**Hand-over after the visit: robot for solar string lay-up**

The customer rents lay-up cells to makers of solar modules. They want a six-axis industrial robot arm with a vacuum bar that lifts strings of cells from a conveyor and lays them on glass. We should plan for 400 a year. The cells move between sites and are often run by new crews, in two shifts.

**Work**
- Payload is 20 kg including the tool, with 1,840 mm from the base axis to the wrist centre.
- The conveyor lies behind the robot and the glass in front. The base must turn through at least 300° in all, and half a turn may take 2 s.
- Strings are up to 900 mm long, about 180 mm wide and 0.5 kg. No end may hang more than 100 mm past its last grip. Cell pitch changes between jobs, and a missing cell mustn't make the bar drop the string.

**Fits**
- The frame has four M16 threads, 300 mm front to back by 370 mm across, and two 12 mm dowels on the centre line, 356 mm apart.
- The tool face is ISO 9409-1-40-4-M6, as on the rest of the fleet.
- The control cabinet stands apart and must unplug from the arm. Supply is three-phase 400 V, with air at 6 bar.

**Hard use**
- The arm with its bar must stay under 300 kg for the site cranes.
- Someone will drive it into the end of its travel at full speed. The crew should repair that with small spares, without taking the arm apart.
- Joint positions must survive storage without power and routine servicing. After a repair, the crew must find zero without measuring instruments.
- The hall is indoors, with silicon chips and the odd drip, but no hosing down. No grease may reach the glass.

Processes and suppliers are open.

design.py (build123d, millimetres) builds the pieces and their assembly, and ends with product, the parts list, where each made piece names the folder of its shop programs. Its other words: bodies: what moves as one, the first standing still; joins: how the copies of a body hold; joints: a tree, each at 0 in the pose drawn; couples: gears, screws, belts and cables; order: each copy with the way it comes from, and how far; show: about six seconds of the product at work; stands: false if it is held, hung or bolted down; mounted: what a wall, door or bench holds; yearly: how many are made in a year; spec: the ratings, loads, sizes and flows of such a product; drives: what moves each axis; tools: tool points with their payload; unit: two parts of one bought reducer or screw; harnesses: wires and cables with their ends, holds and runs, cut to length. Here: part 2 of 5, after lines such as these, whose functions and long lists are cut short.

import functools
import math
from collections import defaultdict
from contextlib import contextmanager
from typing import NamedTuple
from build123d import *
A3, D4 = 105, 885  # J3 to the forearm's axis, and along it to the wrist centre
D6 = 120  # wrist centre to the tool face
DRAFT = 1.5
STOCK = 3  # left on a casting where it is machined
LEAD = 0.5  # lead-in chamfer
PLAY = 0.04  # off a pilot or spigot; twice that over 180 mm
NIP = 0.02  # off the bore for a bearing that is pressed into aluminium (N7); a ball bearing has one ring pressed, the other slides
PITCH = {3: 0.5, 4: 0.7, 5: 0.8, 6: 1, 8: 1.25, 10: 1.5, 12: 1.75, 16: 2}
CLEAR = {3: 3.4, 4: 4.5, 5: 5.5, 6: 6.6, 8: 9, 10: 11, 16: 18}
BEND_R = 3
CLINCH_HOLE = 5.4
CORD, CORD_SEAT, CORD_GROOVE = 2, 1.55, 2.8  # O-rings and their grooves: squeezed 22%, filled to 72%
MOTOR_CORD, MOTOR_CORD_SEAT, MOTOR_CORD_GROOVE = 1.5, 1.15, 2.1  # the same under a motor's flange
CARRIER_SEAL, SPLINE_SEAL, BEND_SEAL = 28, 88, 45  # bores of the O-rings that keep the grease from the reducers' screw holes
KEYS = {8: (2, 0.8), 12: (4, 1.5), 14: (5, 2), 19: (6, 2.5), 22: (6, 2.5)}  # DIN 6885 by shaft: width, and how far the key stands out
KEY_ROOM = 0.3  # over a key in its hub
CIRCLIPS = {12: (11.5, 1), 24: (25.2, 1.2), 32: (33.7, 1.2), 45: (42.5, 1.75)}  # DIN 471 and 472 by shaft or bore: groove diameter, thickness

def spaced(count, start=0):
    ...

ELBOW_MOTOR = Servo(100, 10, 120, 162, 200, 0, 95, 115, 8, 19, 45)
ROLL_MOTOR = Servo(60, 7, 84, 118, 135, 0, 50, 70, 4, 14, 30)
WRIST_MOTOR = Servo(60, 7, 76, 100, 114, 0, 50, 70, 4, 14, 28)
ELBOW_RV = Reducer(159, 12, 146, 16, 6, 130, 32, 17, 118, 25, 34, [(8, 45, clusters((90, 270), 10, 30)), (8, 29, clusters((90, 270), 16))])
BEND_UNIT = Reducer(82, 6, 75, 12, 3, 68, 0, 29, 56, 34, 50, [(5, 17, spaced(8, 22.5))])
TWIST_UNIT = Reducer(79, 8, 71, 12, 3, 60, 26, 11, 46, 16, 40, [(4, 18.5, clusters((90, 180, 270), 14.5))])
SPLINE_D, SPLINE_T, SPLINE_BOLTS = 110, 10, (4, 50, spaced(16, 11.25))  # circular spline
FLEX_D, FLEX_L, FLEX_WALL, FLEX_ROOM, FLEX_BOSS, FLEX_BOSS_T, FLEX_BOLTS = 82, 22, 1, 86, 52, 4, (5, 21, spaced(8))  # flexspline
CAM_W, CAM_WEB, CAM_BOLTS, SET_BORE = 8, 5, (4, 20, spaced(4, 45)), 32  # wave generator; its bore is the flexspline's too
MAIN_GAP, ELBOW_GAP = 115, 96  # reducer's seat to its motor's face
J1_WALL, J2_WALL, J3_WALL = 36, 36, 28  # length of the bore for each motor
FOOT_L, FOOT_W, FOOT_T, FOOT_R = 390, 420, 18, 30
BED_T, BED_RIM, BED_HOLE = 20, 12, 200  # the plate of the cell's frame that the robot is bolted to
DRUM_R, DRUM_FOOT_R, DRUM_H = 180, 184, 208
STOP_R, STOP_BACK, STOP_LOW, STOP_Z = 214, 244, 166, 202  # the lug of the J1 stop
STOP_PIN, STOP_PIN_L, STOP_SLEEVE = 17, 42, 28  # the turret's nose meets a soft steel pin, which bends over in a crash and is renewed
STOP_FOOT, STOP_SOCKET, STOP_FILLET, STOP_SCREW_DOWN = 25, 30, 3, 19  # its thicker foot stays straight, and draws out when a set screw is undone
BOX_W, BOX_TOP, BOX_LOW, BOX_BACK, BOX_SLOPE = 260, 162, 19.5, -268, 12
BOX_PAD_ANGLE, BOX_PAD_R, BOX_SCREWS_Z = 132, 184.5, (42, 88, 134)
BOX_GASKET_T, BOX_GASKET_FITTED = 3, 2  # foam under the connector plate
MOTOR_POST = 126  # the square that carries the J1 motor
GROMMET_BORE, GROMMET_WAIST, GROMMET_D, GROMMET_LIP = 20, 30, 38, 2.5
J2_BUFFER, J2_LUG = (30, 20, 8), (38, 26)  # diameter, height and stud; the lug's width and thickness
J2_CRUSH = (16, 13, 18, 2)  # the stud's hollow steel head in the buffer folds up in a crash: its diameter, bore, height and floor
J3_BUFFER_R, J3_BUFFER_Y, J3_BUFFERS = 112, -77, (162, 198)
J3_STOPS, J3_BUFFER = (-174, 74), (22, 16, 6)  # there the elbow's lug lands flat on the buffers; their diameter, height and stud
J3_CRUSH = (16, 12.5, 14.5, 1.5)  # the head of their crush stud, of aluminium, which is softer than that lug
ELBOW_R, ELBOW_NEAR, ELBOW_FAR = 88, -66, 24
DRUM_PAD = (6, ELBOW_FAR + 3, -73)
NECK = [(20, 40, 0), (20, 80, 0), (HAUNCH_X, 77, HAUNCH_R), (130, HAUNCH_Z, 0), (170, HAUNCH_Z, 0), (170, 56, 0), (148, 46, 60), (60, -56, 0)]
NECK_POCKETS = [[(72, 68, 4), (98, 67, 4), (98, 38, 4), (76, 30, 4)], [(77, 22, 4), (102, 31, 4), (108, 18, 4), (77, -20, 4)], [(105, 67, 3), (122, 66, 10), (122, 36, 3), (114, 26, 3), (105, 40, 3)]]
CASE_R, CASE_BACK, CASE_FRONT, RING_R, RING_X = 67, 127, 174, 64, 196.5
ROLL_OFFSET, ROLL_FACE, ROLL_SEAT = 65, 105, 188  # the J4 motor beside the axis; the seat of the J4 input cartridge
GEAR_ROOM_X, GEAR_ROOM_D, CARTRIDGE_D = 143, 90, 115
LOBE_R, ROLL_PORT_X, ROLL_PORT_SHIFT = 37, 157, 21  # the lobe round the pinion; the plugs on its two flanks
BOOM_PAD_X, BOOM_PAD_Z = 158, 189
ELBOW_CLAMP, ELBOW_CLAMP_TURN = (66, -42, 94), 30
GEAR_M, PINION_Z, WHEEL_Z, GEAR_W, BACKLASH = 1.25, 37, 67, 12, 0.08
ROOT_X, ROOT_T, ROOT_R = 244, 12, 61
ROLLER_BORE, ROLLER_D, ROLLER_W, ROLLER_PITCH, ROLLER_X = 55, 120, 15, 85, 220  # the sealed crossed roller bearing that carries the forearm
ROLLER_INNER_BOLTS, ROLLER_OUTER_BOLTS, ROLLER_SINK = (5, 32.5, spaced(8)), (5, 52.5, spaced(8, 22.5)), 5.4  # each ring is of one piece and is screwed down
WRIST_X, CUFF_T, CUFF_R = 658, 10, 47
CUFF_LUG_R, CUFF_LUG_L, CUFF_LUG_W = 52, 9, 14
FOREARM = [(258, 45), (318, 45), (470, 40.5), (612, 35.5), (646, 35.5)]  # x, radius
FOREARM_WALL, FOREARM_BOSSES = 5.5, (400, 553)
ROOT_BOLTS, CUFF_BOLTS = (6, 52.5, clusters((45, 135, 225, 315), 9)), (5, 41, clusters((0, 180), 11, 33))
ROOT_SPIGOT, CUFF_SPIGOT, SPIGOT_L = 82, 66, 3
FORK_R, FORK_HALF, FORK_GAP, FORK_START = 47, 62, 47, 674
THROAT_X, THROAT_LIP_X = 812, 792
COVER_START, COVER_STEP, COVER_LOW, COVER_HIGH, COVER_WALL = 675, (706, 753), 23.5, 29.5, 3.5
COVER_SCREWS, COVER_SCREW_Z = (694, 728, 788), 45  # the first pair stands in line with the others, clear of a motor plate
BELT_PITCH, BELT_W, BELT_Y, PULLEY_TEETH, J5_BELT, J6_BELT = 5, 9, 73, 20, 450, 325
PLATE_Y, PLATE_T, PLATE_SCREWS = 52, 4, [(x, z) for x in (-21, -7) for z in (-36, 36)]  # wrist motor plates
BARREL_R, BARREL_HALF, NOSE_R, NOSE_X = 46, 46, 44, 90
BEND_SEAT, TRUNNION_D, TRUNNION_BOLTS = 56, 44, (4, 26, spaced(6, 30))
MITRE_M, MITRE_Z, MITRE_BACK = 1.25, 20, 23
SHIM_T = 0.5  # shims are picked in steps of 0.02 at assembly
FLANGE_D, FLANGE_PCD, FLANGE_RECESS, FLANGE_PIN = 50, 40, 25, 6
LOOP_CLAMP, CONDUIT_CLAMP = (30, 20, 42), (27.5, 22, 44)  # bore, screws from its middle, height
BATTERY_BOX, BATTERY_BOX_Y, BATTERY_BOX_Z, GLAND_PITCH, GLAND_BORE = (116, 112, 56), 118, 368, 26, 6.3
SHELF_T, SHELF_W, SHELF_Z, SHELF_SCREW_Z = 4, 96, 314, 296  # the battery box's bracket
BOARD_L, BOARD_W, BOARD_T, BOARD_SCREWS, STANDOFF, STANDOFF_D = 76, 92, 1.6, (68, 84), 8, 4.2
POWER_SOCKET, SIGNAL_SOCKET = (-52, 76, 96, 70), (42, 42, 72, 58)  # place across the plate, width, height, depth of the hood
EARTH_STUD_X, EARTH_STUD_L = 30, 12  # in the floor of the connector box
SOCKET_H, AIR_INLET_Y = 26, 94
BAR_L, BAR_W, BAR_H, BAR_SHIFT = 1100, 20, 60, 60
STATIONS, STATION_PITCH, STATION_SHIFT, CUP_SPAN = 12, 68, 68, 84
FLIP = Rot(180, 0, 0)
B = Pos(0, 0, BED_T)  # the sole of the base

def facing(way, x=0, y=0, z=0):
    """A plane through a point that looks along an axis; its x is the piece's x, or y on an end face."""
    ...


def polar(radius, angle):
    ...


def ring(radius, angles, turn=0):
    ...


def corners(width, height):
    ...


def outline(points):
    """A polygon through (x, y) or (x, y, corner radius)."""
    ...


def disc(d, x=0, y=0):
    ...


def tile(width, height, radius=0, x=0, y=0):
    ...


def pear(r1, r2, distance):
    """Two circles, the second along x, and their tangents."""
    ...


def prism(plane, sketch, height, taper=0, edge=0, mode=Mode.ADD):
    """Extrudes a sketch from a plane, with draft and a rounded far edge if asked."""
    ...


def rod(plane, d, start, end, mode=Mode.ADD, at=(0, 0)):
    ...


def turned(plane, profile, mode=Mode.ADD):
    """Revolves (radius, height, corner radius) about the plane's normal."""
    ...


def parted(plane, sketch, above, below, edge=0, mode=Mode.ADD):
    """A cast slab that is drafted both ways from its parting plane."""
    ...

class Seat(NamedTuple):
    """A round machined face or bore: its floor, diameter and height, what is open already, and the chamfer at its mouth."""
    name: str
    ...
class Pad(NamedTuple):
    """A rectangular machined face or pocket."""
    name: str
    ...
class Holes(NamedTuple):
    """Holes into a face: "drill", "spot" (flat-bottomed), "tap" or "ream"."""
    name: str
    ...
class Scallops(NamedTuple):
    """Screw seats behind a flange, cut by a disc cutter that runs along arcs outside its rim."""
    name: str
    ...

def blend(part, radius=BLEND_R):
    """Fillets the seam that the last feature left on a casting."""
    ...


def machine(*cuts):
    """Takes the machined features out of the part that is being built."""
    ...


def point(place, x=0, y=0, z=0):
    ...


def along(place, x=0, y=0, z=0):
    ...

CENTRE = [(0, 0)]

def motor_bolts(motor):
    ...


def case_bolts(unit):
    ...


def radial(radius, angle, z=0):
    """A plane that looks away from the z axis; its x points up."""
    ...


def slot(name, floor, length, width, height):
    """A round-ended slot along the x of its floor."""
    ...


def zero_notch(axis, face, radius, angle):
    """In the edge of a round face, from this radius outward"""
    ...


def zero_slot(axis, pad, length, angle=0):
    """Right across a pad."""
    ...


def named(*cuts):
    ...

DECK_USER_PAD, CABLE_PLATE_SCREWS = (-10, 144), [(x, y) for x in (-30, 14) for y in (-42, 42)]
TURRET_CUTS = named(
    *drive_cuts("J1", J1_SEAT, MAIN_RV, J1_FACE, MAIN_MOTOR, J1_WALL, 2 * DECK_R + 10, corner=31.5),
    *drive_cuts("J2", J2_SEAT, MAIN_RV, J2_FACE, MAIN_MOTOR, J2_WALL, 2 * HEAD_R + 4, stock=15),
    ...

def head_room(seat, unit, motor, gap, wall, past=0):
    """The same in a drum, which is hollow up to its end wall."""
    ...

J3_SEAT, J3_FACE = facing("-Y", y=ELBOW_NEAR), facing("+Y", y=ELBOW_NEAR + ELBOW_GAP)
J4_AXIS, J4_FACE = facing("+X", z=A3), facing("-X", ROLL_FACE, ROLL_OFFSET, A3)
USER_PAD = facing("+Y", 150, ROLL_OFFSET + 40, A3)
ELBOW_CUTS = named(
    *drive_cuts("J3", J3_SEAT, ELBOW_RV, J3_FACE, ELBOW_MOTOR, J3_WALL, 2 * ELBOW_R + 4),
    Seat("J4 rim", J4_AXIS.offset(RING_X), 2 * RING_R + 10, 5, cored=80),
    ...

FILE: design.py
def stop_lug_outline():
    """An arc about J3 whose ends meet the buffers. At the parting it is 2 mm fuller all round, which the draft takes back."""
    turns = [buffer - 270 + stop % 360 for buffer, stop in zip(J3_BUFFERS, J3_STOPS)]
    with BuildSketch() as sketch:
        with BuildLine():
            arcs = []
            for r in (J3_BUFFER_R - 14, J3_BUFFER_R + 12):
                first, last = (point(Rot(0, 0, turn), r, side * (J3_BUFFER[1] - 2))[:2] for turn, side in zip(turns, (-1, 1)))
                arcs.append(RadiusArc(first, last, math.hypot(*first)))
            for tip in (0, 1):
                Line(arcs[0] @ tip, arcs[1] @ tip)
        make_face()
    return sketch.sketch


@functools.cache
def elbow_skin():
    side, slope = facing("-Y"), math.tan(math.radians(DRAFT))
    with BuildPart() as case:  # gear case with the motor's lobe, and the ring round the J4 unit
        prism(J4_AXIS.offset(CASE_BACK - 2), pear(CASE_R, LOBE_R, ROLL_OFFSET), CASE_FRONT - CASE_BACK + 4)
        parted(side, tile(CASE_FRONT - CASE_BACK, 200, 0, (CASE_BACK + CASE_FRONT) / 2, A3), 110, 110, mode=Mode.INTERSECT)
        fillet([e for e in case.edges() if abs(e.tangent_at(0.5).X) < 0.2 and abs(e.center().Y) > 0.1], 5)
    with BuildPart() as collar:
        rod(J4_AXIS, 2 * RING_R, CASE_FRONT - 10, RING_X + 5)
        parted(side, tile(200, 200, 0, RING_X + 4 - 100, A3), 70, 70, mode=Mode.INTERSECT)
    with BuildPart() as elbow:
        near = STOCK - ELBOW_NEAR
        turned(side, [(0, -ELBOW_FAR), (ELBOW_R - ELBOW_FAR * slope, -ELBOW_FAR, 6), (ELBOW_R, 0), (ELBOW_R - near * slope, near), (0, near)])
        parted(side, outline(NECK), 52, ELBOW_FAR - 1, edge=5)
        blend(elbow, 5)
        add(case.part)
        blend(elbow, 6)
        add(collar.part)
        blend(elbow, 5)
        prism(J3_FACE.offset(-10), tile(108, 108, 12), 10 + STOCK, 3)  # J3 motor boss
        blend(elbow, 5)
        prism(facing("+Y", 0, ROLL_OFFSET - 33, A3), tile(36, 68, 5, x=ROLL_FACE + 14), 66, DRAFT, edge=2)  # J4 motor boss
        blend(elbow, 3)
        prism(USER_PAD.offset(-12), tile(34, 22, 6), 12 + 2, 3)
        blend(elbow, 5)
        parted(side, tile(56, 40, 4, BOOM_PAD_X, BOOM_PAD_Z + STOCK - 20), 26, 26, edge=2)
        blend(elbow, 5)
        prism(side, tile(62, 50, 5, ELBOW_CLAMP[0], ELBOW_CLAMP[2] + 4 - 25), 64, DRAFT, edge=2)  # clamp pad
        prism(side, stop_lug_outline(), 86, DRAFT, edge=2)
        prism(facing("+Y", *DRUM_PAD).offset(-6), tile(30, 14, 7), 6, 5, edge=1)
        for pocket in NECK_POCKETS:
            prism(facing("-Y", y=ELBOW_FAR + 1), outline(pocket), 24, 2, mode=Mode.SUBTRACT)
    return elbow.part


def elbow_rooms(past=0):
    with BuildPart() as gears:
        rod(J4_AXIS, GEAR_ROOM_D - 2 * STOCK, GEAR_ROOM_X + 2, RING_X + 5 + past)
        prism(J4_AXIS.offset(GEAR_ROOM_X + 2), pear(40, 27, ROLL_OFFSET), 21)
        rod(J4_AXIS, 52, ROLL_FACE + 10, GEAR_ROOM_X + 4, at=(ROLL_OFFSET, 0))
    return [head_room(J3_SEAT, ELBOW_RV, ELBOW_MOTOR, ELBOW_GAP, J3_WALL, past), gears.part]


def make_elbow_housing():
    with BuildPart() as elbow:
        add(elbow_skin())
        add(elbow_rooms(), mode=Mode.SUBTRACT)
        machine(*ELBOW_CUTS.values())
    return elbow.part


# ================================================================ forearm
ROOT_FACE, CUFF_FACE = facing("-X", ROOT_X), facing("+X", WRIST_X)
TIE_SEAT, TIE_W, TIE_FOOT_R, TIE_SCREWS = CUFF_FACE.offset(-6), 16, 42, [(-4, -38), (4, -38)]  # the bracket for the wrist's leads
FOREARM_CUTS = named(
    Seat("root face", ROOT_FACE, 2 * ROOT_R + 10, 5, cored=70),
    Seat("root recess", ROOT_FACE.offset(-SPIGOT_L - 1), ROOT_SPIGOT, SPIGOT_L + 1, cored=70, lead=LEAD),
    Scallops("root screw seats", ROOT_FACE.offset(-ROOT_T), 46, (45, 135, 225, 315), 8),
    Holes("root holes", ROOT_FACE, ring(*ROOT_BOLTS[1:]), "drill", CLEAR[6], ROOT_T, True),
    Holes("root dowel", ROOT_FACE, [(0, -ROOT_BOLTS[1])], "ream", 5, 8),
    zero_notch("J4", ROOT_FACE, ROOT_R - 3, 180),
    Seat("cuff face", CUFF_FACE, 2 * CUFF_R + 10, 5, cored=54),
    Seat("cuff recess", CUFF_FACE.offset(-SPIGOT_L - 1), CUFF_SPIGOT, SPIGOT_L + 1, cored=54, lead=LEAD),
    Scallops("cuff screw seats", CUFF_FACE.offset(-CUFF_T), 36.2, (0, 180), 33),
    Holes("cuff holes", CUFF_FACE, ring(*CUFF_BOLTS[1:]), "drill", CLEAR[5], CUFF_T, True),
    Holes("cuff dowel", CUFF_FACE, [(0, 40)], "ream", 5, 7),
    Pad("bracket seat", Plane(TIE_SEAT.location * Pos(0, 9 - TIE_FOOT_R)), TIE_W + 0.5, 19, 6, corner=3.2),
    Holes("bracket screws", TIE_SEAT, TIE_SCREWS, "tap", 3, 7),
    *[Holes(f"boss {x}", facing("+Z", x, 0, top), [(0, -9), (0, 9)], "tap", 5, 7) for x, top in zip(FOREARM_BOSSES, (51, 46))],
)


@functools.cache
def forearm_skin():
    axis, (root, cuff) = facing("+X"), (FOREARM[0], FOREARM[-1])
    with BuildPart() as ribs:  # what is left of the root's cone and the cuff's flare between the screw pockets
        turned(axis, [(0, root[0] - 3), (ROOT_R - 0.5, root[0] - 3), (ROOT_R - 0.5, 268, 20), (44, 324), (0, 324)])
        with BuildSketch(axis) as cross:
            for turn in (0, 90):
                Polygon((-70, -13), (0, -28), (70, -13), (70, 13), (0, 28), (-70, 13), rotation=turn, align=None)
        extrude(cross.sketch, 700, mode=Mode.INTERSECT)
    with BuildPart() as flare:
        turned(axis, [(0, 600), (35, 600), (CUFF_R - 0.5, 640, 10), (CUFF_R - 0.5, cuff[0] + 3), (0, cuff[0] + 3)])
        prism(axis, outline([(-17, -50), (17, -50), (24, 0), (17, 50), (-17, 50), (-24, 0)]), 700, mode=Mode.INTERSECT)
    with BuildPart() as forearm:
        turned(axis, [(0, ROOT_X + 2), (root[1], ROOT_X + 2), *[(r, x, 400) for x, r in FOREARM[1:-1]], (cuff[1], WRIST_X - 2), (0, WRIST_X - 2)])
        for radius, start, end in ((ROOT_R, ROOT_X - 4, root[0] + 2), (CUFF_R, cuff[0] - 1, WRIST_X + 4)):
            drafted = parted(Plane.XY, tile(end - start, 140, 0, (start + end) / 2), 70, 70, mode=Mode.PRIVATE)
            add(drafted & rod(axis, 2 * radius, start - 1, end + 1, Mode.PRIVATE))
        add(ribs.part)
        add(flare.part)
        for way in ("+Z", "-Z"):
            prism(facing(way, WRIST_X - 6.5).offset(CUFF_R - 5), tile(CUFF_LUG_L + 1, CUFF_LUG_W + 1, 3), CUFF_LUG_R - CUFF_R + 5, 3, edge=1.5)
        for x in FOREARM_BOSSES:
            prism(facing("+Z", x, 0, 28), tile(17, 36, 8), FOREARM_CUTS[f"boss {x}"].plane.origin.Z - 28, 4, edge=1.5)
            blend(forearm)
    return forearm.part


def forearm_room(past=5):
    inside, mouth = [(r - FOREARM_WALL, x) for x, r in FOREARM[1:-1]], ROOT_SPIGOT / 2 - STOCK
    return turned(facing("+X"), [(0, ROOT_X - past), (mouth, ROOT_X - past), (mouth, ROOT_X), *inside, (inside[-1][0], WRIST_X + past), (0, WRIST_X + past)], Mode.PRIVATE)


def make_forearm():
    with BuildPart() as forearm:
        add(forearm_skin())
        add(forearm_room(), mode=Mode.SUBTRACT)
        machine(*FOREARM_CUTS.values())
    return forearm.part


# ================================================================ wrist housing, covers and wrist body
def belt_span(length):
    return (length - BELT_PITCH * PULLEY_TEETH) / 2


J5_MOTOR_X, J6_MOTOR_X = D4 - belt_span(J5_BELT), D4 - belt_span(J6_BELT)
BAY_X, BAY_L = (J5_MOTOR_X + J6_MOTOR_X) / 2, J6_MOTOR_X - J5_MOTOR_X + WRIST_MOTOR.side + 4

COVER_POINTS = [(x, side * COVER_SCREW_Z) for x in COVER_SCREWS for side in (-1, 1)]
FORK_BACK = facing("-X", WRIST_X)
FORK_CUTS = named(
    *[Pad(f"{way} rim", facing(way, 804).offset(FORK_HALF), 290, 116, STOCK + 1) for way in ("+Y", "-Y")],
    *[Pad(f"{way} plate seat", facing(way, x).offset(PLATE_Y), 63, 83, FORK_HALF - PLATE_Y, corner=5.5) for way, x in (("+Y", J5_MOTOR_X), ("-Y", J6_MOTOR_X))],
    *[Holes(f"{way} plate screws", facing(way, x).offset(PLATE_Y), PLATE_SCREWS, "tap", 4, 10) for way, x in (("+Y", J5_MOTOR_X), ("-Y", J6_MOTOR_X))],
    *[Holes(f"{way} cover screws", facing(way).offset(FORK_HALF), COVER_POINTS, "tap", 3, 8) for way in ("+Y", "-Y")],
    Seat("J5 flange seat", facing("+Y", D4, BEND_SEAT), BEND_UNIT.flange + 1, FORK_HALF - BEND_SEAT, cored=56),
    Seat("J5 bore", facing("+Y", D4, FORK_GAP - 4), BEND_UNIT.body, BEND_SEAT - FORK_GAP + 4, cored=56, lead=LEAD),
    Holes("J5 case screws", facing("+Y", D4, BEND_SEAT), case_bolts(BEND_UNIT), "tap", 3, BEND_SEAT - FORK_GAP, True),
    Seat("bearing seat", facing("-Y", D4, -FORK_GAP - 2), 78 - NIP, FORK_HALF - FORK_GAP - 2, cored=56, lead=LEAD),  # the trunnion slides in this bearing: the J5 unit locates the wrist
    Seat("bearing shoulder", facing("-Y", D4, -FORK_GAP + 4), 73, 6, cored=56),
    Pad("fork gap", facing("+Z", D4 + 3, 0, -FORK_R - 2), 134, 2 * FORK_GAP, 2 * FORK_R + 4),
    zero_slot("J5", facing("+Z", D4, FORK_GAP, FORK_R + 0.5), 4, 90),
    Seat("spigot end", FORK_BACK.offset(SPIGOT_L), 2 * CUFF_R + 16, 4, cored=50),
    Seat("back face", FORK_BACK, 2 * CUFF_R + 16, SPIGOT_L, lead=LEAD, boss=CUFF_SPIGOT - PLAY),
    Holes("cuff screws", FORK_BACK, ring(*CUFF_BOLTS[1:]), "tap", 5, 11),
    Holes("cuff dowel", FORK_BACK, [(0, -40)], "ream", 5, 6),
)


def fork_outline(start, radius, corner):
    """The side view of the wrist: square at the back, round about J5."""
    with BuildSketch() as sketch:
        with BuildLine():
            FilletPolyline((D4, radius), (start, radius), (start, -radius), (D4, -radius), radius=corner)
            ThreePointArc((D4, -radius), (D4 + radius, 0), (D4, radius))
        make_face()
    return sketch.sketch


@functools.cache
def fork_skin():
    half, back = FORK_HALF + STOCK, WRIST_X - SPIGOT_L - 3.5
    with BuildPart() as fork:
        parted(facing("-Y"), fork_outline(back, FORK_R + 1.5, 3), half, half)
        turned(facing("+X"), [(0, back - 1), (CUFF_R, back - 1), (CUFF_R, WRIST_X + 4, 3), (70, FORK_START - 1, 10), (84, FORK_START + 6), (84, D4 + 60), (0, D4 + 60)], Mode.INTERSECT)
        parted(facing("-Y"), tile(CUFF_LUG_L, 2 * CUFF_LUG_R + 2, 2, WRIST_X + 11), CUFF_LUG_W / 2, CUFF_LUG_W / 2, edge=1.5)
        for x, z in COVER_POINTS:  # beads for the cover screws
            parted(facing("-Y"), disc(11.5, x, z), half, half)
    return fork.part


@functools.cache
def fork_room(past=1):
    """Motor bay, wire channels, the throat of the fork and the cheeks' bores."""
    across = facing("-Y", y=FORK_HALF + STOCK + past)
    width = 2 * across.origin.Y
    with BuildPart() as room:
        prism(across, tile(BAY_L, WRIST_MOTOR.side + 4, 7, BAY_X), width)
        for x, side in ((J5_MOTOR_X, -1), (J6_MOTOR_X, 1)):  # the way in for a motor's sockets, and the well by which their leads come up
            prism(across, tile(21, 14, 2, x + 10.5, side * 34.5), width)
            prism(across.offset(width / 2 * (side < 0)), tile(50, 14, 2, x - 4, side * 34.5), width / 2)
        prism(facing("-Y", y=24), outline([(WRIST_X + 4, 18), (680, 41, 5), (790, 41), (790, -41, 4), (680, -41, 5), (WRIST_X + 4, -18)]), 48)
        rod(facing("+X"), 58, WRIST_X - 7 - past, 690)
        prism(facing("-Y", y=FORK_GAP - 2), outline([(THROAT_LIP_X + 2, 50), (THROAT_X, 21, 15), (THROAT_X, -21, 15), (THROAT_LIP_X + 2, -50), (THROAT_LIP_X + 2, -54), (D4 + 54, -54), (D4 + 54, 54), (THROAT_LIP_X + 2, 54)]), 2 * FORK_GAP - 4)
        rod(across, 62, 0, width, at=(D4, 0))
    return room.part


def make_wrist_housing():
    with BuildPart() as fork:
        add(fork_skin())
        add(fork_room(), mode=Mode.SUBTRACT)
        machine(*FORK_CUTS.values())
    return fork.part


COVER_SEAT = 9.5  # under the screw heads
COVER_CUTS = named(
    Pad("joint face", facing("-Z", 804), 280, 116, 2),
    Holes("screw holes", facing("-Z"), COVER_POINTS, "drill", CLEAR[3], COVER_SEAT + 1, True),
    Holes("head seats", facing("+Z", z=COVER_HIGH), COVER_POINTS, "spot", 7, COVER_HIGH - COVER_SEAT),
)


def cover_body(inset):
    low, high = COVER_LOW - inset, COVER_HIGH - inset
    with BuildPart() as body:
        prism(facing("+Z", z=-2), fork_outline(COVER_START + inset, FORK_R - inset, 15 - inset), 40, 2)
        prism(facing("-Y", y=60), outline([(660, -2), (660, low), (COVER_STEP[0], low, 30), (COVER_STEP[1], high, 30), (950, high), (950, -2)]), 120, mode=Mode.INTERSECT)
        fillet([e for e in body.edges() if min(v.Z for v in e.vertices()) > 5 and not (abs(e.center().Y) < 1 and 690 < e.center().X < 800)], 8 - inset)
    return body.part


@functools.cache
def cover_casting():
    with BuildPart() as room:
        add(cover_body(COVER_WALL))
        for x, y in COVER_POINTS:
            turned(facing("+Z", x, y, -2), [(0, 0), (6.5, 0), (7.5, 30), (0, 30)], Mode.SUBTRACT)
    with BuildPart() as cover:
        add(cover_body(0))
        for x, y in COVER_POINTS:
            prism(facing("+Z", z=-2), disc(8.6, x, y), COVER_SEAT + 1.5, 2)
        add(room.part, mode=Mode.SUBTRACT)
    return cover.part


def make_wrist_cover():
    with BuildPart() as cover:
        add(cover_casting())
        machine(*COVER_CUTS.values())
    return cover.part


BEND_OUT_Y = BEND_SEAT + BEND_UNIT.thick - BEND_UNIT.out_z
BEND_WALL, NOSE_FACE = 8, facing("+X", NOSE_X)
PILOT_D, BEND_OUT_BORE = 24, 22  # a bush centres the wrist body in the bore of the J5 unit's output; its seat is bored in line with the trunnion's
BEARINGS = {"6002": (15, 32, 9), "6800": (10, 19, 5), "6901": (12, 24, 6), "6809": (45, 58, 7), "6812": (60, 78, 10)}
BEND_BEARINGS, TWIST_BEARINGS, CROSS_BEARINGS = (22, 52), (26, 42), (-16, 5.5)  # where they start along the three wrist shafts
END_PLAY = 0.1  # of these shafts
TWIST_CLIP_X = TWIST_BEARINGS[1] + BEARINGS["6002"][2]
BODY_CUTS = named(
    *[Seat(f"{way} side", facing(way).offset(BARREL_HALF), 2 * BARREL_R + 10, 5) for way in ("+Y", "-Y")],
    Seat("J5 unit room", facing("+Y", y=BEND_OUT_Y + 3), BEND_UNIT.body + 2, BARREL_HALF - BEND_OUT_Y - 3),
    Seat("J5 output seat", facing("+Y", y=BEND_OUT_Y), BEND_UNIT.out_d + 1, 3),
    Holes("J5 output holes", facing("+Y", y=BEND_OUT_Y), ring(*BEND_UNIT.bolts[0][1:]), "drill", CLEAR[5], BEND_WALL, True),
    Seat("pilot bore", facing("-Y", y=BEND_OUT_Y + 0.5), PILOT_D, BEND_WALL + 0.5),
    Seat("trunnion bore", facing("-Y", y=BEND_OUT_Y - BEND_WALL), TRUNNION_D, BARREL_HALF + BEND_OUT_Y - BEND_WALL, lead=LEAD),
    Holes("trunnion screws", facing("-Y", y=-BARREL_HALF), ring(*TRUNNION_BOLTS[1:]), "tap", 4, 11),
    Seat("nose face", NOSE_FACE, 2 * NOSE_R + 10, 5),
    Seat("J6 bore", NOSE_FACE.offset(-TWIST_UNIT.depth - 1), TWIST_UNIT.body, TWIST_UNIT.depth + 1, lead=LEAD),
    Seat("J6 bearing bore", facing("+X", TWIST_BEARINGS[0]), BEARINGS["6002"][1], NOSE_X - TWIST_UNIT.depth - 1 - TWIST_BEARINGS[0], lead=LEAD),
    Seat("circlip groove", facing("+X", TWIST_CLIP_X), CIRCLIPS[32][0], CIRCLIPS[32][1] + END_PLAY),
    Seat("mitre room", facing("+X", 14), 28.5, TWIST_BEARINGS[0] - 14),
    Holes("J6 case screws", NOSE_FACE, case_bolts(TWIST_UNIT), "tap", 3, 9),
    *[Holes(name, facing(way).offset(BARREL_R), CENTRE, "tap", 6, BARREL_R - TRUNNION_D / 2 + 1, True) for name, way in (("wrist grease", "+Z"), ("wrist drain", "-Z"))],
    Holes("wrist vent", facing("+Z", 58, 0, NOSE_R - 1), CENTRE, "tap", 6, 28, True),
    zero_notch("J5", facing("+Y", y=BARREL_HALF), BARREL_R - 3, -90),
    zero_notch("J6", NOSE_FACE, NOSE_R - 4, 180),
)


@functools.cache
def wrist_body_casting():
    with BuildPart() as body:
        rod(facing("+Y"), 2 * BARREL_R, -BARREL_HALF - 5, BARREL_HALF + 5)
        turned(facing("+X"), [(0, -54), (30, -53, 10), (NOSE_R - 1, -20, 30), (NOSE_R - 1, 62, 6), (NOSE_R, 66, 6), (NOSE_R, 75, 1), (NOSE_R - 2, 77, 1), (NOSE_R - 2, NOSE_X + 5), (0, NOSE_X + 5)])
        blend(body, 5)
        parted(Plane.XY, tile(200, 2 * BARREL_HALF + 8, 0, NOSE_X + 4 - 100), 60, 60, mode=Mode.INTERSECT)
    return body.part


def make_wrist_body():
    with BuildPart() as body:
        add(wrist_body_casting())
        machine(*BODY_CUTS.values())
    return body.part


# ================================================================ gears and turned pieces
WHEEL_X, SHAFT_SHOULDER = 147, 4  # the J4 gears, and the shoulder of the motor's shaft that the pinion lies against
WHEEL_PILOT, WHEEL_WEB, WHEEL_BOLTS, ROLL_BORE = 42, 7.5, ring(17.75, spaced(6)), 29
PINION_L = WHEEL_X + GEAR_W - ROLL_FACE - SHAFT_SHOULDER
ROLL_BEARINGS, SPLINE_X, HOUSING_X = (164, 176), ROLL_SEAT + 4, RING_X + 0.5  # where the input shaft's bearings, the circular spline and the housing start
CAM_X, HUB_X, ADAPTER_X = SPLINE_X + (SPLINE_T - CAM_W) / 2, SPLINE_X + FLEX_L, ROLLER_X + ROLLER_W
HUB_SEAL, HUB_FACE_X, HUB_BOLTS = (55, 63, 5), ADAPTER_X - SPIGOT_L, ring(22, spaced(8, 22.5))
RING_GAP, HOUSING_SINK, ADAPTER_WEB, INNER_SHOULDER, OUTER_SHOULDER = 0.5, 4.6, 8, 77, 93  # what bears on each ring of the crossed roller clears the other
HUB_SEAL_X, TUBE_END_X = ROLLER_X - RING_GAP - HUB_SEAL[2], HUB_FACE_X + 2
TUBE_D, TUBE_BORE, TUBE_LAND, TUBE_COLLAR = 28, 23, 29, 32
FLANGE_T = D6 - NOSE_X - TWIST_UNIT.out_z
WAVE_W, BEND_WAVE_Y, TWIST_WAVE_X = 10, 40, 66  # the wave generators of J5 and J6
WRIST_SEAL, CAP_Y, CAP_T = (12, 22, 7), BEND_SEAT + BEND_UNIT.thick, 3
CAP_SEAL_Y, TRUNNION_SEAL_Z = BEND_BEARINGS[1] + 7, CROSS_BEARINGS[1] + 7
PULLEY_HUB, PULLEY_KEY_Y, MITRE_KEY_Z = 13, BELT_Y + 4.5, MITRE_BACK - 6


class Round(NamedTuple):
    """A turned piece along z: the steps (diameter, from, to) of its outside and of its bore, and what is milled after."""
    outside: list
    inside: list
    cuts: dict = {}
    teeth: tuple = ()  # count, from
    grooves: tuple = ()  # each: the diameter it is cut in, that of its floor, from, to
    entry: tuple = (0, 0)  # depth of a long taper that opens a seal's lip, at each end
    threaded: bool = False  # its first step
    blend: float = 0  # radius at the root of its last step

    def contours(self):
        """Outside and bore as (radius, z) or (radius, z, corner radius), with a lead-in on every edge that stands proud."""
        found = []
        for steps, side in ((self.outside, 1), (self.inside, -1)):
            found.append([])
            for k, (d, start, end) in enumerate(steps):
                proud = [j not in range(len(steps)) or side * (d - steps[j][0]) > 1.5 for j in (k - 1, k + 1)]
                blend = LEAD if k and abs(d - steps[k - 1][0]) < 0.1 else 0
                found[-1] += [(d / 2 - side * LEAD, start), (d / 2, start + LEAD)] if proud[0] else [(d / 2, start + blend)]
                found[-1] += [(d / 2, end - LEAD), (d / 2 - side * LEAD, end)] if proud[1] else [(d / 2, end)]
        for depth, tip, way in zip(self.entry, (0, -1), (1, -1)):
            if depth:
                r, z = found[0][tip + way][0], found[0][tip][1]
                found[0][tip], found[0][tip + way] = (r - depth, z), (r, z + way * 3 * depth)
        if self.threaded:
            d, start, _ = self.outside[0]
            found[0][:2] = [(d / 2 - 0.7 * PITCH[d], start), (d / 2, start + 0.7 * PITCH[d])]
        if self.blend:
            found[0][-3] += (self.blend,)
        return [list(dict.fromkeys(contour)) for contour in found]

    def profile(self):
        outside, inside = self.contours()
        return outside + (inside[::-1] or [(0, outside[-1][1]), (0, outside[0][1])])


def keyseat(name, shaft, z, length):
    width, proud = KEYS[shaft]
    return slot(name, radial(shaft / 2 + proud - width, 0, z).location, length, width, width - proud)


def keyway_top(shaft):
    return shaft / 2 + KEYS[shaft][1] + KEY_ROOM


def keyway(shaft, start, end):
    prism(Plane.XY.offset(start), tile(keyway_top(shaft), KEYS[shaft][0], 0, keyway_top(shaft) / 2), end - start, mode=Mode.SUBTRACT)


def circlip_groove(d, face, side):
    """On that side of the face which the circlip holds."""
    floor, thick = CIRCLIPS[round(d)]
    return (d, floor, *sorted((face, face + side * (thick + END_PLAY))))


def crush_stud(thread, d, bore, height, floor):
    """A stud with a hollow head that stands on z = 0, and a DIN 76 relief under it."""
    hollow = Holes("hollow", facing("+Z", z=height), CENTRE, "spot", bore, height - floor)
    return Round([(thread, -1.5 * thread, 0), (d, 0, height)], [], named(hollow), grooves=[(thread, thread - 1.6 * PITCH[thread], -2 * PITCH[thread], 0)], threaded=True)


def tip_d(teeth):
    return GEAR_M * (teeth + 2)


SPLINE_SEAL_D, SPLINE_FRONT = SPLINE_SEAL + 2 * MOTOR_CORD, SPLINE_X + SPLINE_T
ROLL_SHAFT_D, ROLL_SEAT_D, ROLL_BEARING_W = BEARINGS["6809"]
CARTRIDGE_X, ROLL_SHOULDERS = WHEEL_X + GEAR_W + 2, [x + ROLL_BEARING_W for x in ROLL_BEARINGS]
CARTRIDGE = Round(
    [(GEAR_ROOM_D - PLAY, CARTRIDGE_X, ROLL_SEAT), (CARTRIDGE_D, ROLL_SEAT, SPLINE_X + SPIGOT_L)],
    [(ROLL_SEAT_D, CARTRIDGE_X, ROLL_SHOULDERS[0] + END_PLAY), (54, ROLL_SHOULDERS[0] + END_PLAY, ROLL_BEARINGS[1]), (ROLL_SEAT_D, ROLL_BEARINGS[1], ROLL_SEAT - 3),
     (80, ROLL_SEAT - 3, SPLINE_X - MOTOR_CORD_SEAT), (SPLINE_SEAL_D, SPLINE_X - MOTOR_CORD_SEAT, SPLINE_X), (SPLINE_D, SPLINE_X, SPLINE_X + SPIGOT_L)],
    named(
        Holes("screw holes", facing("+Z", z=SPLINE_X), ring(*SPLINE_BOLTS[1:]), "drill", CLEAR[4], SPLINE_X - ROLL_SEAT, True),
        Holes("grease ways", facing("+Z", z=ROLL_SEAT - 3), ring(35.5, spaced(4)), "drill", 7, ROLL_SEAT - 3 - CARTRIDGE_X, True)),
    grooves=[(GEAR_ROOM_D, GEAR_ROOM_D - 2 * CORD_SEAT, ROLL_SEAT - 8 - CORD_GROOVE / 2, ROLL_SEAT - 8 + CORD_GROOVE / 2)])
J4_SHAFT = Round(
    [(WHEEL_PILOT - PLAY, WHEEL_X + WHEEL_WEB, WHEEL_X + GEAR_W + 0.5), (ROLL_SHAFT_D + 0.01, WHEEL_X + GEAR_W + 0.5, ROLL_SHOULDERS[1]), (48.5, ROLL_SHOULDERS[1], CAM_X),
     (SET_BORE - 0.02, CAM_X, CAM_X + CAM_WEB - 1)],
    [(ROLL_BORE, WHEEL_X + WHEEL_WEB, CAM_X + CAM_WEB - 1)],
    named(
        Holes("wheel screws", facing("-Z", z=WHEEL_X + WHEEL_WEB), WHEEL_BOLTS, "tap", 3, 6),
        Holes("cam screws", facing("+Z", z=CAM_X), ring(*CAM_BOLTS[1:]), "tap", 4, 6.5)),
    grooves=[circlip_groove(ROLL_SHAFT_D + 0.01, ROLL_BEARINGS[0], -1)])
BEARING_HOUSING = Round(
    [(2 * RING_R, HOUSING_X, ADAPTER_X)],
    [(SPLINE_D, HOUSING_X, SPLINE_FRONT), (SPLINE_SEAL_D, SPLINE_FRONT, SPLINE_FRONT + MOTOR_CORD_SEAT), (FLEX_ROOM, SPLINE_FRONT + MOTOR_CORD_SEAT, HUB_X - 1),
     (HUB_SEAL[0] + 3, HUB_X - 1, HUB_SEAL_X), (HUB_SEAL[1], HUB_SEAL_X, ROLLER_X - RING_GAP), (OUTER_SHOULDER, ROLLER_X - RING_GAP, ROLLER_X), (ROLLER_D, ROLLER_X, ADAPTER_X)],
    named(
        Holes("counterbores", facing("+Z", z=ROLLER_X), ring(*SPLINE_BOLTS[1:]), "spot", 7.6, HOUSING_SINK),
        Holes("screw holes", facing("+Z", z=ROLLER_X - HOUSING_SINK), ring(*SPLINE_BOLTS[1:]), "drill", CLEAR[4], ROLLER_X - HOUSING_SINK - SPLINE_FRONT, True),
        Holes("bearing screws", facing("+Z", z=ROLLER_X), ring(*ROLLER_OUTER_BOLTS[1:]), "tap", 5, 12),
        Holes("grease port", radial(RING_R, -90, ROLLER_X + ROLLER_W / 2), CENTRE, "tap", 4, RING_R - ROLLER_D / 2 + 0.5, True)))
HUB = Round(
    [(SET_BORE - 0.02, HUB_X - SPIGOT_L, HUB_X), (ROLLER_BORE - 0.02, HUB_X, HUB_FACE_X)], [(TUBE_LAND, HUB_X - SPIGOT_L, HUB_FACE_X)],
    named(
        Holes("flexspline screws", facing("-Z", z=HUB_X), ring(*FLEX_BOLTS[1:]), "tap", 5, 10),
        Holes("adapter screws", facing("+Z", z=HUB_FACE_X), HUB_BOLTS, "tap", 5, 11)), entry=(0, 0.8))
ADAPTER = Round(
    [(ROLLER_BORE - 0.02, HUB_FACE_X, ADAPTER_X), (INNER_SHOULDER, ADAPTER_X, ADAPTER_X + RING_GAP), (2 * ROOT_R, ADAPTER_X + RING_GAP, ROOT_X), (ROOT_SPIGOT - PLAY, ROOT_X, ROOT_X + SPIGOT_L)],
    [(TUBE_COLLAR + 1, HUB_FACE_X, ADAPTER_X + ADAPTER_WEB), (77, ADAPTER_X + ADAPTER_WEB, ROOT_X + SPIGOT_L)],
    named(
        Holes("hub holes", facing("+Z", z=ADAPTER_X + ADAPTER_WEB), HUB_BOLTS, "drill", CLEAR[5], ADAPTER_WEB + SPIGOT_L, True),
        Holes("bearing holes", facing("+Z", z=ADAPTER_X + ADAPTER_WEB), ring(*ROLLER_INNER_BOLTS[1:]), "drill", CLEAR[5], ADAPTER_WEB, True),
        Holes("forearm screws", facing("+Z", z=ROOT_X), ring(*ROOT_BOLTS[1:]), "tap", 6, ROOT_X - ADAPTER_X - RING_GAP, True),
        Holes("dowel", facing("+Z", z=ROOT_X), [(0, ROOT_BOLTS[1])], "ream", 5, 5)))
TUBE = Round(
    [(TUBE_D, CASE_BACK, HUB_X), (TUBE_LAND + 0.04, HUB_X, HUB_FACE_X), (TUBE_COLLAR, HUB_FACE_X, TUBE_END_X)], [(TUBE_BORE, CASE_BACK, TUBE_END_X)], entry=(1.25, 0))
WHEEL = Round(
    [(tip_d(WHEEL_Z), 0, GEAR_W)], [(30, 0, WHEEL_WEB), (WHEEL_PILOT, WHEEL_WEB, GEAR_W)],
    named(Holes("screw holes", facing("-Z"), WHEEL_BOLTS, "drill", CLEAR[3], WHEEL_WEB, True)), (WHEEL_Z, 0))
PINION = Round(
    [(30, 0, PINION_L - GEAR_W), (tip_d(PINION_Z), PINION_L - GEAR_W, PINION_L)], [(ROLL_MOTOR.shaft, 0, PINION_L)],
    named(Holes("set screws", facing("+X", 15, 0, 14), [(0, -5), (0, 5)], "tap", 5, 6, True)), (PINION_Z, PINION_L - GEAR_W))
TRUNNION = Round(
    [(TRUNNION_D - PLAY, -20, 0), (59.98, 0, 13.3), (65, 13.3, 16), (30, 16, TRUNNION_SEAL_Z + 7)],
    [(24, -20, TRUNNION_SEAL_Z - 1), (20, TRUNNION_SEAL_Z - 1, TRUNNION_SEAL_Z), (WRIST_SEAL[1], TRUNNION_SEAL_Z, TRUNNION_SEAL_Z + 7)],
    named(Holes("screw holes", facing("+Z", z=16), ring(*TRUNNION_BOLTS[1:]), "drill", CLEAR[4], 16, True)),
    grooves=[circlip_groove(24, CROSS_BEARINGS[0], -1), (TRUNNION_D, TRUNNION_D - 2 * CORD_SEAT, -8 - CORD_GROOVE / 2, -8 + CORD_GROOVE / 2)])
MITRE_SEAT = MITRE_BACK + SHIM_T
CROSS_SHAFT = Round(
    [(7.98, MITRE_SEAT - 14 - BARREL_HALF, MITRE_SEAT - BARREL_HALF), (12.01, MITRE_SEAT - BARREL_HALF, CROSS_BEARINGS[0] + 6), (15, CROSS_BEARINGS[0] + 6, CROSS_BEARINGS[1]),
     (12.01, CROSS_BEARINGS[1], TRUNNION_SEAL_Z - 1), (11.98, TRUNNION_SEAL_Z - 1, BELT_Y + PULLEY_HUB - BARREL_HALF)], [],
    named(keyseat("gear key", 8, MITRE_KEY_Z - BARREL_HALF, 10), keyseat("pulley key", 12, PULLEY_KEY_Y - BARREL_HALF, 14)), entry=(0, 0.9))
PILOT = Round(
    [(PILOT_D + 0.04, BEND_OUT_Y - BEND_WALL, BEND_OUT_Y - 0.5), (BEND_OUT_BORE - 0.02, BEND_OUT_Y - 0.5, BEND_OUT_Y + 4)],
    [(16.5, BEND_OUT_Y - BEND_WALL, BEND_BEARINGS[0] - END_PLAY), (BEARINGS["6800"][1] + 0.02, BEND_BEARINGS[0] - END_PLAY, BEND_OUT_Y + 4)])
J5_CAP = Round(
    [(BEND_UNIT.bore - PLAY, BEND_BEARINGS[1], CAP_Y), (BEND_UNIT.flange, CAP_Y, CAP_Y + CAP_T), (30, CAP_Y + CAP_T, CAP_SEAL_Y + 7)],
    [(24, BEND_BEARINGS[1], CAP_SEAL_Y - 1), (20, CAP_SEAL_Y - 1, CAP_SEAL_Y), (WRIST_SEAL[1], CAP_SEAL_Y, CAP_SEAL_Y + 7)],
    named(
        Holes("screw holes", facing("+Z", z=CAP_Y + CAP_T), case_bolts(BEND_UNIT), "drill", CLEAR[3], CAP_T, True),
        Holes("vent", facing("+Z", z=CAP_Y + CAP_T), [(21, 0)], "tap", 4, CAP_Y + CAP_T - BEND_BEARINGS[1], True)))
J5_SHAFT = Round(
    [(10.01, BEND_BEARINGS[0], BEND_BEARINGS[0] + 5), (11.98, BEND_BEARINGS[0] + 5, BEND_WAVE_Y + WAVE_W), (15, BEND_WAVE_Y + WAVE_W, BEND_BEARINGS[1]),
     (12.01, BEND_BEARINGS[1], CAP_SEAL_Y - 1), (11.98, CAP_SEAL_Y - 1, BELT_Y + PULLEY_HUB)], [],
    named(keyseat("wave key", 12, BEND_WAVE_Y + WAVE_W / 2, 8), keyseat("pulley key", 12, PULLEY_KEY_Y, 14)), grooves=[circlip_groove(12, BEND_WAVE_Y, -1)], entry=(0, 0.9))
J6_SHAFT = Round(
    [(7.98, MITRE_SEAT - 14, MITRE_SEAT), (15.01, MITRE_SEAT, TWIST_BEARINGS[0] + 9), (18, TWIST_BEARINGS[0] + 9, TWIST_BEARINGS[1]), (15.01, TWIST_BEARINGS[1], TWIST_CLIP_X),
     (14.95, TWIST_CLIP_X, TWIST_WAVE_X), (11.98, TWIST_WAVE_X, TWIST_WAVE_X + WAVE_W + 3)], [],
    named(keyseat("gear key", 8, MITRE_KEY_Z, 10), keyseat("wave key", 12, TWIST_WAVE_X + WAVE_W / 2, 8)), grooves=[circlip_groove(12, TWIST_WAVE_X + WAVE_W, 1)])
TOOL_FLANGE = Round(
    [(FLANGE_D - 0.02, -2, FLANGE_T)], [(TWIST_UNIT.out_d, -2, 0), (18, 0, FLANGE_T - 6), (FLANGE_RECESS, FLANGE_T - 6, FLANGE_T)],
    named(
        Holes("counterbores", facing("+Z", z=FLANGE_T), ring(*TWIST_UNIT.bolts[0][1:]), "spot", 7.6, 5),
        Holes("output holes", facing("+Z", z=FLANGE_T - 5), ring(*TWIST_UNIT.bolts[0][1:]), "drill", CLEAR[4], FLANGE_T - 5, True),
        Holes("tool screws", facing("+Z", z=FLANGE_T), ring(FLANGE_PCD / 2, spaced(4, 45)), "tap", 6, 9),
        Holes("tool dowel", facing("+Z", z=FLANGE_T), [(FLANGE_PCD / 2, 0)], "ream", FLANGE_PIN, 6),
        zero_notch("J6", facing("+Z", z=FLANGE_T), FLANGE_D / 2 - 2, 90)))
STOP = Round(  # z = 0 is the top of the lug; the set screw's point lies in the groove, so that its mark can't jam the foot
    [(STOP_FOOT - PLAY, -STOP_SOCKET, -STOP_FILLET), (STOP_PIN, -STOP_FILLET, STOP_PIN_L)], [],
    grooves=[(STOP_FOOT, STOP_FOOT - 2, -STOP_SCREW_DOWN - 3.5, -STOP_SCREW_DOWN + 3.5)], blend=STOP_FILLET)
J2_STUD, J3_STUD = crush_stud(J2_BUFFER[2], *J2_CRUSH), crush_stud(J3_BUFFER[2], *J3_CRUSH)


def tooth_gaps(teeth):
    """All that lies between the involute teeth of a 20 degree spur gear."""
    pitch, pressure = GEAR_M * teeth / 2, math.radians(20)
    base, root, tip = pitch * math.cos(pressure), pitch - 1.25 * GEAR_M, pitch + 1.1 * GEAR_M

    def half_gap(r):
        roll = math.acos(min(base / r, 1))
        return math.degrees(math.pi / 2 / teeth + BACKLASH / 2 / pitch + math.tan(roll) - roll - math.tan(pressure) + pressure)

    radii = [root + (tip - root) * k / 4 for k in range(5)]
    left, right = ([polar(r, side * half_gap(r)) for r in radii] for side in (1, -1))
    with BuildSketch() as gap:
        with BuildLine():
            Spline(*right)
            Line(right[-1], left[-1])
            Spline(*left[::-1])
            Line(left[0], right[0])
        make_face()
    return [gap.face().rotate(Axis.Z, angle) for angle in spaced(teeth, 180 / teeth)]


def round_piece(piece):
    with BuildPart() as part:
        turned(Plane.XY, piece.profile())
        for *diameters, start, end in piece.grooves:
            tube(*sorted(diameters), start, end, Mode.SUBTRACT)
        if piece.teeth:
            count, start = piece.teeth
            extrude([gap.moved(Pos(0, 0, start)) for gap in tooth_gaps(count)], GEAR_W, dir=(0, 0, 1), mode=Mode.SUBTRACT)
        machine(*piece.cuts.values())
    return part.part


def make_bearing_housing():
    return round_piece(BEARING_HOUSING)


def make_j4_cartridge():
    return round_piece(CARTRIDGE)


def make_j4_shaft():
    return round_piece(J4_SHAFT)


def make_j4_hub():
    return round_piece(HUB)


def make_forearm_adapter():
    return round_piece(ADAPTER)


def make_cable_tube():
    return round_piece(TUBE)


def make_j4_wheel():
    return round_piece(WHEEL)


def make_j4_pinion():
    with BuildPart() as pinion:
        add(round_piece(PINION))
        keyway(ROLL_MOTOR.shaft, 0, PINION_L)
    return pinion.part


def make_trunnion():
    return round_piece(TRUNNION)


def make_cross_shaft():
    return round_piece(CROSS_SHAFT)

def make_j5_pilot():
    return round_piece(PILOT)


def make_stop_pin():
    return round_piece(STOP)


def make_j2_crush_stud():
    return round_piece(J2_STUD)


def make_j3_crush_stud():
    return round_piece(J3_STUD)


def make_j5_cap():
    return round_piece(J5_CAP)


def make_j5_shaft():
    return round_piece(J5_SHAFT)


def make_j6_shaft():
    return round_piece(J6_SHAFT)


def make_tool_flange():
    return round_piece(TOOL_FLANGE)


# ================================================================ sheet metal
class Flap(NamedTuple):
    """A flat face of a sheet piece. A bent one starts at a point of its parent's edge and runs out along its own x."""
    points: list
    holes: tuple = ()  # x, y, diameter; or x, y, width, height, corner radius
    taps: tuple = ()  # x, y, thread
    flaps: tuple = ()
    at: tuple = (0, 0)
    heading: float = 0
    angle: float = 0
    nuts: tuple = ()  # x, y of M4 clinch nuts

    def sketch(self):
        with BuildSketch() as face:
            add(outline(self.points))
            for x, y, *size in [*self.holes, *[(*nut, CLINCH_HOLE) for nut in self.nuts]]:
                add(disc(*size, x, y) if len(size) == 1 else tile(*size, x, y), mode=Mode.SUBTRACT)
        return face.sketch

    def span(self):
        root = [p[1] for p in self.points if p[0] == 0]
        return min(root), max(root)


class Sheet(NamedTuple):
    thick: float
    base: Flap

    @property
    def radius(self):
        return max(BEND_R, self.thick)

    def faces(self, flap=None, place=Location()):
        """Every flat face with its place, and the bend that leads to it (its start and its axis)."""
        if flap is None:
            yield (flap := self.base), place, None
        for child in flap.flaps:
            start = place * Pos(*child.at) * Rot(0, 0, child.heading)
            centre = Pos(0, 0, self.thick + self.radius if child.angle > 0 else -self.radius)
            end = start * centre * Rot(0, -child.angle, 0) * centre.inverse()
            yield child, end, (start, Axis((start * centre).position, along(start, 0, -child.angle)))
            yield from self.faces(child, end)

    def tapped(self):
        return [Holes("thread", Plane(place * FLIP), [(x, -y)], "tap", d, self.thick, True) for flap, place, _ in self.faces() for x, y, d in flap.taps]

    def nuts(self):
        return [place * Pos(x, y, self.thick) for flap, place, _ in self.faces() for x, y in flap.nuts]

    def place(self, index):
        return list(self.faces())[index][1]


def sheet_piece(sheet):
    with BuildPart() as part:
        for flap, place, bend in sheet.faces():
            if bend:
                low, high = flap.span()
                section = (Plane.YZ * tile(high - low, sheet.thick, 0, (low + high) / 2, sheet.thick / 2)).face()
                axis = Axis((0, 0, sheet.thick + sheet.radius if flap.angle > 0 else -sheet.radius), (0, -flap.angle, 0))
                add(Solid.revolve(section, abs(flap.angle), axis).moved(bend[0]))
            prism(Plane(place), flap.sketch(), sheet.thick)
        machine(*sheet.tapped())
    return part.part


def tab(length, width, radius=3):
    return [(0, -width / 2), (length, -width / 2, radius), (length, width / 2, radius), (0, width / 2)]


def plate(width, height, radius, x=0, y=0):
    return [(x + u, y + v, radius) for u, v in corners(width, height)]


HOOD_T, REAR_T = 2, 3
HOOD_BEND, LEAN = HOOD_T + BEND_R, math.tan(math.radians(BOX_SLOPE))
HOOD_HALF, HOOD_DROP = BOX_W / 2 - HOOD_BEND, BOX_TOP - HOOD_BEND - BOX_LOW
PAD_COS, PAD_SIN = polar(1, BOX_PAD_ANGLE)
HOOD_FRONT = (BOX_PAD_R - (BOX_W / 2 - HOOD_T) * PAD_SIN) / PAD_COS - HOOD_BEND * math.tan(math.radians(BOX_PAD_ANGLE - 90) / 2)


def hood_side(side):
    """A side of the connector box, with its flange on the drum and its lip for the rear plate."""
    def back(drop):
        return -side * (BOX_BACK - (drop + HOOD_BEND) * LEAN + HOOD_BEND * math.hypot(1, LEAN))

    middle, front, ear = HOOD_DROP / 2, -side * HOOD_FRONT, side * HOOD_EAR
    holes = [(11.9, side * (BOX_TOP - HOOD_BEND - middle - z), 6) for z in BOX_SCREWS_Z]
    flange = Flap(tab(22, HOOD_DROP - 6), holes, at=(middle, front), heading=-90 * side, angle=90 - BOX_PAD_ANGLE)
    centre = middle + (5 + HOOD_RELIEF) / 2
    lip = Flap(tab(15, HOOD_DROP - 5), nuts=[(8, y + 3 * side) for y in (-52, 0, 52)], at=(centre, back(centre)), heading=side * (90 + BOX_SLOPE), angle=90)
    return Flap([(0, front), (HOOD_DROP, front), (HOOD_DROP, back(HOOD_DROP)), (4, back(4)), (4, back(0) + ear), (0, back(0) + ear)],
                flaps=[lip, flange], at=(0, side * HOOD_HALF), heading=90 * side, angle=90)


HOOD_BACK = BOX_BACK + HOOD_BEND * (math.hypot(1, LEAN) - LEAN)
HOOD_EAR, HOOD_RELIEF, HOOD_LIP_W, HOOD_STUD = HOOD_BACK - BOX_BACK, 1, 218, (-STOP_R, 0)  # ears close the rear corners; the earth stud lies under the stop lug
HOOD_LIP = Flap(tab(14, HOOD_LIP_W), nuts=[(7, y) for y in (-70, 0, 70)], at=(HOOD_BACK, 0), heading=180, angle=90 - BOX_SLOPE)
ROOF_HALF = [(HOOD_FRONT, HOOD_HALF), (BOX_BACK, HOOD_HALF), *[(x, HOOD_LIP_W / 2 + HOOD_RELIEF) for x in (BOX_BACK, HOOD_BACK)]]
HOOD = Sheet(HOOD_T, Flap(
    [*ROOF_HALF, *[(x, -y) for x, y in ROOF_HALF[::-1]]], [(0, 0, 2 * DRUM_R + 5), (*HOOD_STUD, 5)], flaps=[HOOD_LIP, hood_side(1), hood_side(-1)]))
HOOD_PLACE = B * facing("-Z", z=BOX_TOP).location
LIP_SCREWS = [HOOD_PLACE * nut * FLIP * Pos(0, 0, HOOD_T + BOX_GASKET_FITTED + REAR_T) for nut in HOOD.nuts()]
REAR_PLACE = B * Pos(BOX_BACK - BOX_GASKET_FITTED * math.hypot(1, LEAN), 0, BOX_TOP) * Rot(0, 90 + BOX_SLOPE, 0) * Pos(0, 0, -REAR_T)  # x down the slope, z into the box
REAR_L = (BOX_TOP - BOX_LOW + 0.3) * math.hypot(1, LEAN) - BEND_R * math.tan(math.radians(90 + BOX_SLOPE) / 2)
SOCKET_X, LIP_HOLES = 78, [point(REAR_PLACE.inverse() * screw)[:2] for screw in LIP_SCREWS]


def socket_screws(socket):
    return corners(socket[2] + 12, socket[1] - 12)


REAR_PLATE = Sheet(REAR_T, Flap(
    [(0, -BOX_W / 2, 5), (REAR_L, -BOX_W / 2), (REAR_L, BOX_W / 2), (0, BOX_W / 2, 5)],
    [*[(*hole, CLEAR[4]) for hole in LIP_HOLES], (SOCKET_X, AIR_INLET_Y, 12.4),
     *[(SOCKET_X, y, height - 10, width - 8, 3) for y, width, height, _ in (POWER_SOCKET, SIGNAL_SOCKET)]],
    nuts=[(SOCKET_X + x, socket[0] + y) for socket in (POWER_SOCKET, SIGNAL_SOCKET) for x, y in socket_screws(socket)],
    flaps=[Flap(tab(100.5, BOX_W), [(EARTH_STUD_X, 0, 5)], at=(REAR_L, 0), angle=90 + BOX_SLOPE)]))
CLAMP_X = 28
CLAMP_PLATE = Sheet(3, Flap(
    [(-10, -31, 4), (30, -31), (30, 31), (-10, 31, 4)], [(0, y, CLEAR[5]) for y in (-21, 21)],
    flaps=[Flap(tab(40, 62, 4), [(CLAMP_X, s * CONDUIT_CLAMP[1], CLEAR[5]) for s in (-1, 1)], at=(30, 0), angle=20)]))
CABLE_PLATE = Sheet(3, Flap(  # one of two halves that close on the grommet
    [(-50, 0.1), (23, 0.1), (23, 51, 4), (-39, 51, 6), (-50, 21, 10)], [(0, 0, GROMMET_WAIST), *[(x, y, CLEAR[5]) for x, y in CABLE_PLATE_SCREWS if y > 0]]))
TRAY_HALF, TRAY_H, TRAY_D = BATTERY_BOX[0] / 2 - HOOD_BEND, BATTERY_BOX[1] - 2 * HOOD_T - 1, BATTERY_BOX[2] - 2 * HOOD_BEND
TRAY_SCREWS = corners(44, 44)
GLANDS = [(TRAY_D / 2 + 4, k * GLAND_PITCH) for k in (-1, 0, 1)]
TRAY_LIP = Flap(tab(13, TRAY_H - 10), nuts=[(6, y) for y in (-40, 40)], at=(TRAY_D, 0), angle=90)
BATTERY_TRAY = Sheet(HOOD_T, Flap(
    plate(2 * TRAY_HALF, TRAY_H, 0), [*[(x, y, CLEAR[4]) for x, y in TRAY_SCREWS], *[(x, y, STANDOFF_D) for x, y in corners(*BOARD_SCREWS)]],
    flaps=[Flap(tab(TRAY_D, TRAY_H, 0), flaps=[TRAY_LIP], at=(TRAY_HALF, 0), angle=90),
           Flap(tab(TRAY_D, TRAY_H, 0), [(x, y, 12.4) for x, y in GLANDS], flaps=[TRAY_LIP], at=(-TRAY_HALF, 0), heading=180, angle=90)]))
SHELF_L, SHELF_RISE = BATTERY_BOX_Y - MOTOR_POST / 2 - 4 * SHELF_T, BATTERY_BOX_Z - SHELF_Z - 2 * SHELF_T
BATTERY_BRACKET = Sheet(SHELF_T, Flap(  # its shelf has a bridge for a cable tie
    plate(SHELF_W, SHELF_L, 0), [(0, s * 4.5, 8, 4, 1.8) for s in (-1, 1)],
    flaps=[Flap(tab(26, SHELF_W, 5), [(SHELF_Z - SHELF_T - SHELF_SCREW_Z, x, 7) for x, _ in TURRET_CUTS["battery bracket"].points], at=(0, -SHELF_L / 2), heading=-90, angle=-90),
           Flap(tab(SHELF_RISE + 32, SHELF_W, 5), taps=[(SHELF_RISE + y, x, 4) for x, y in TRAY_SCREWS], at=(0, SHELF_L / 2), heading=90, angle=90)]))
LID_HALF = BATTERY_BOX[1] / 2 - HOOD_BEND
BATTERY_LID = Sheet(HOOD_T, Flap(
    plate(BATTERY_BOX[0], 2 * LID_HALF, 0), [(x, y, 4.8) for x, y in corners(2 * TRAY_HALF - 12, 80)],
    flaps=[Flap(tab(BATTERY_BOX[2] - 6, BATTERY_BOX[0], 2), at=(0, s * LID_HALF), heading=90 * s, angle=90) for s in (-1, 1)]))
USER_SOCKET, USER_AIR = (24, -14), (24, 18)
USER_BRACKET = Sheet(3, Flap(
    [(20, -14, 4), (20, 14, 4), (-30, 34, 10), (-44, 34), (-44, -34), (-30, -34, 10)], [(x, 0, CLEAR[5]) for x in (-9, 9)],
    flaps=[Flap(tab(42, 68, 6), [(*USER_SOCKET, 12.4), (*USER_AIR, 12.4)], at=(-44, 0), heading=180, angle=90)]))
MOTOR_PLATE = Sheet(PLATE_T, Flap(
    plate(WRIST_MOTOR.side, 82, 6), [(0, 0, WRIST_MOTOR.pilot + 0.3), *[(x, y, 7.5, CLEAR[4], 2.2) for x, y in PLATE_SCREWS]], [(x, y, 4) for x, y in motor_bolts(WRIST_MOTOR)]))
CUP_STRIP = Sheet(4, Flap(plate(20, CUP_SPAN + 22, 6), [(0, 0, CLEAR[5])], [(0, s * CUP_SPAN / 2, 10) for s in (-1, 1)]))
BAR_GROOVE, STRIP_GROOVE_H = BAR_W + 0.1, 1  # strips and bar plate straddle the bar
STRIP_GROOVE = Pad("groove", facing("-Z", z=STRIP_GROOVE_H), 40, BAR_GROOVE, STRIP_GROOVE_H, 8)
# In this cell no hose runs through the guide.
HOSE_GUIDE = Sheet(4, Flap(plate(46, 92, 7, y=30), [(-6, 0, CLEAR[4]), (6, 0, CLEAR[4]), (0, 48, 12), (-14, 66, 4.5), (14, 66, 4.5)]))
TIE_X, TIE_DROP = 13, 7  # the tie's place along the tongue, which lies this far under the forearm's axis
TONGUE = [(0, TIE_W / 2), (8, TIE_W / 2, 1), (8, 5, 1), (18, 5, 1), (18, TIE_W / 2, 1), (26, TIE_W / 2, 3)]  # its waist keeps the tie
TIE_BRACKET = Sheet(2, Flap(
    [(-TIE_FOOT_R, -TIE_W / 2, 3.5), (-TIE_DROP - 5, -TIE_W / 2), (-TIE_DROP - 5, TIE_W / 2), (-TIE_FOOT_R, TIE_W / 2, 3.5)], [(z, y, CLEAR[3]) for y, z in TIE_SCREWS],
    flaps=[Flap([*[(x, -y, *r) for x, y, *r in TONGUE], *TONGUE[::-1]], at=(-TIE_DROP - 5, 0), angle=-90)]))
SWITCH_X, TAB_SCREWS = 31, (-7, 7)
SWITCH_TAB = Sheet(4, Flap(
    [(-26, -13, 3), (8, -13), (8, 13), (-26, 13, 3)], [(x - 12, 0, CLEAR[4]) for x in TAB_SCREWS], flaps=[Flap(tab(SWITCH_X + 12, 26), [(SWITCH_X + s * 6, s * 6, CLEAR[3]) for s in (-1, 1)], at=(8, 0), angle=90)]))
BED = Sheet(BED_T, Flap(plate(FOOT_L + 2 * BED_RIM, FOOT_W + 2 * BED_RIM, 10), [(0, 0, BED_HOLE)]))
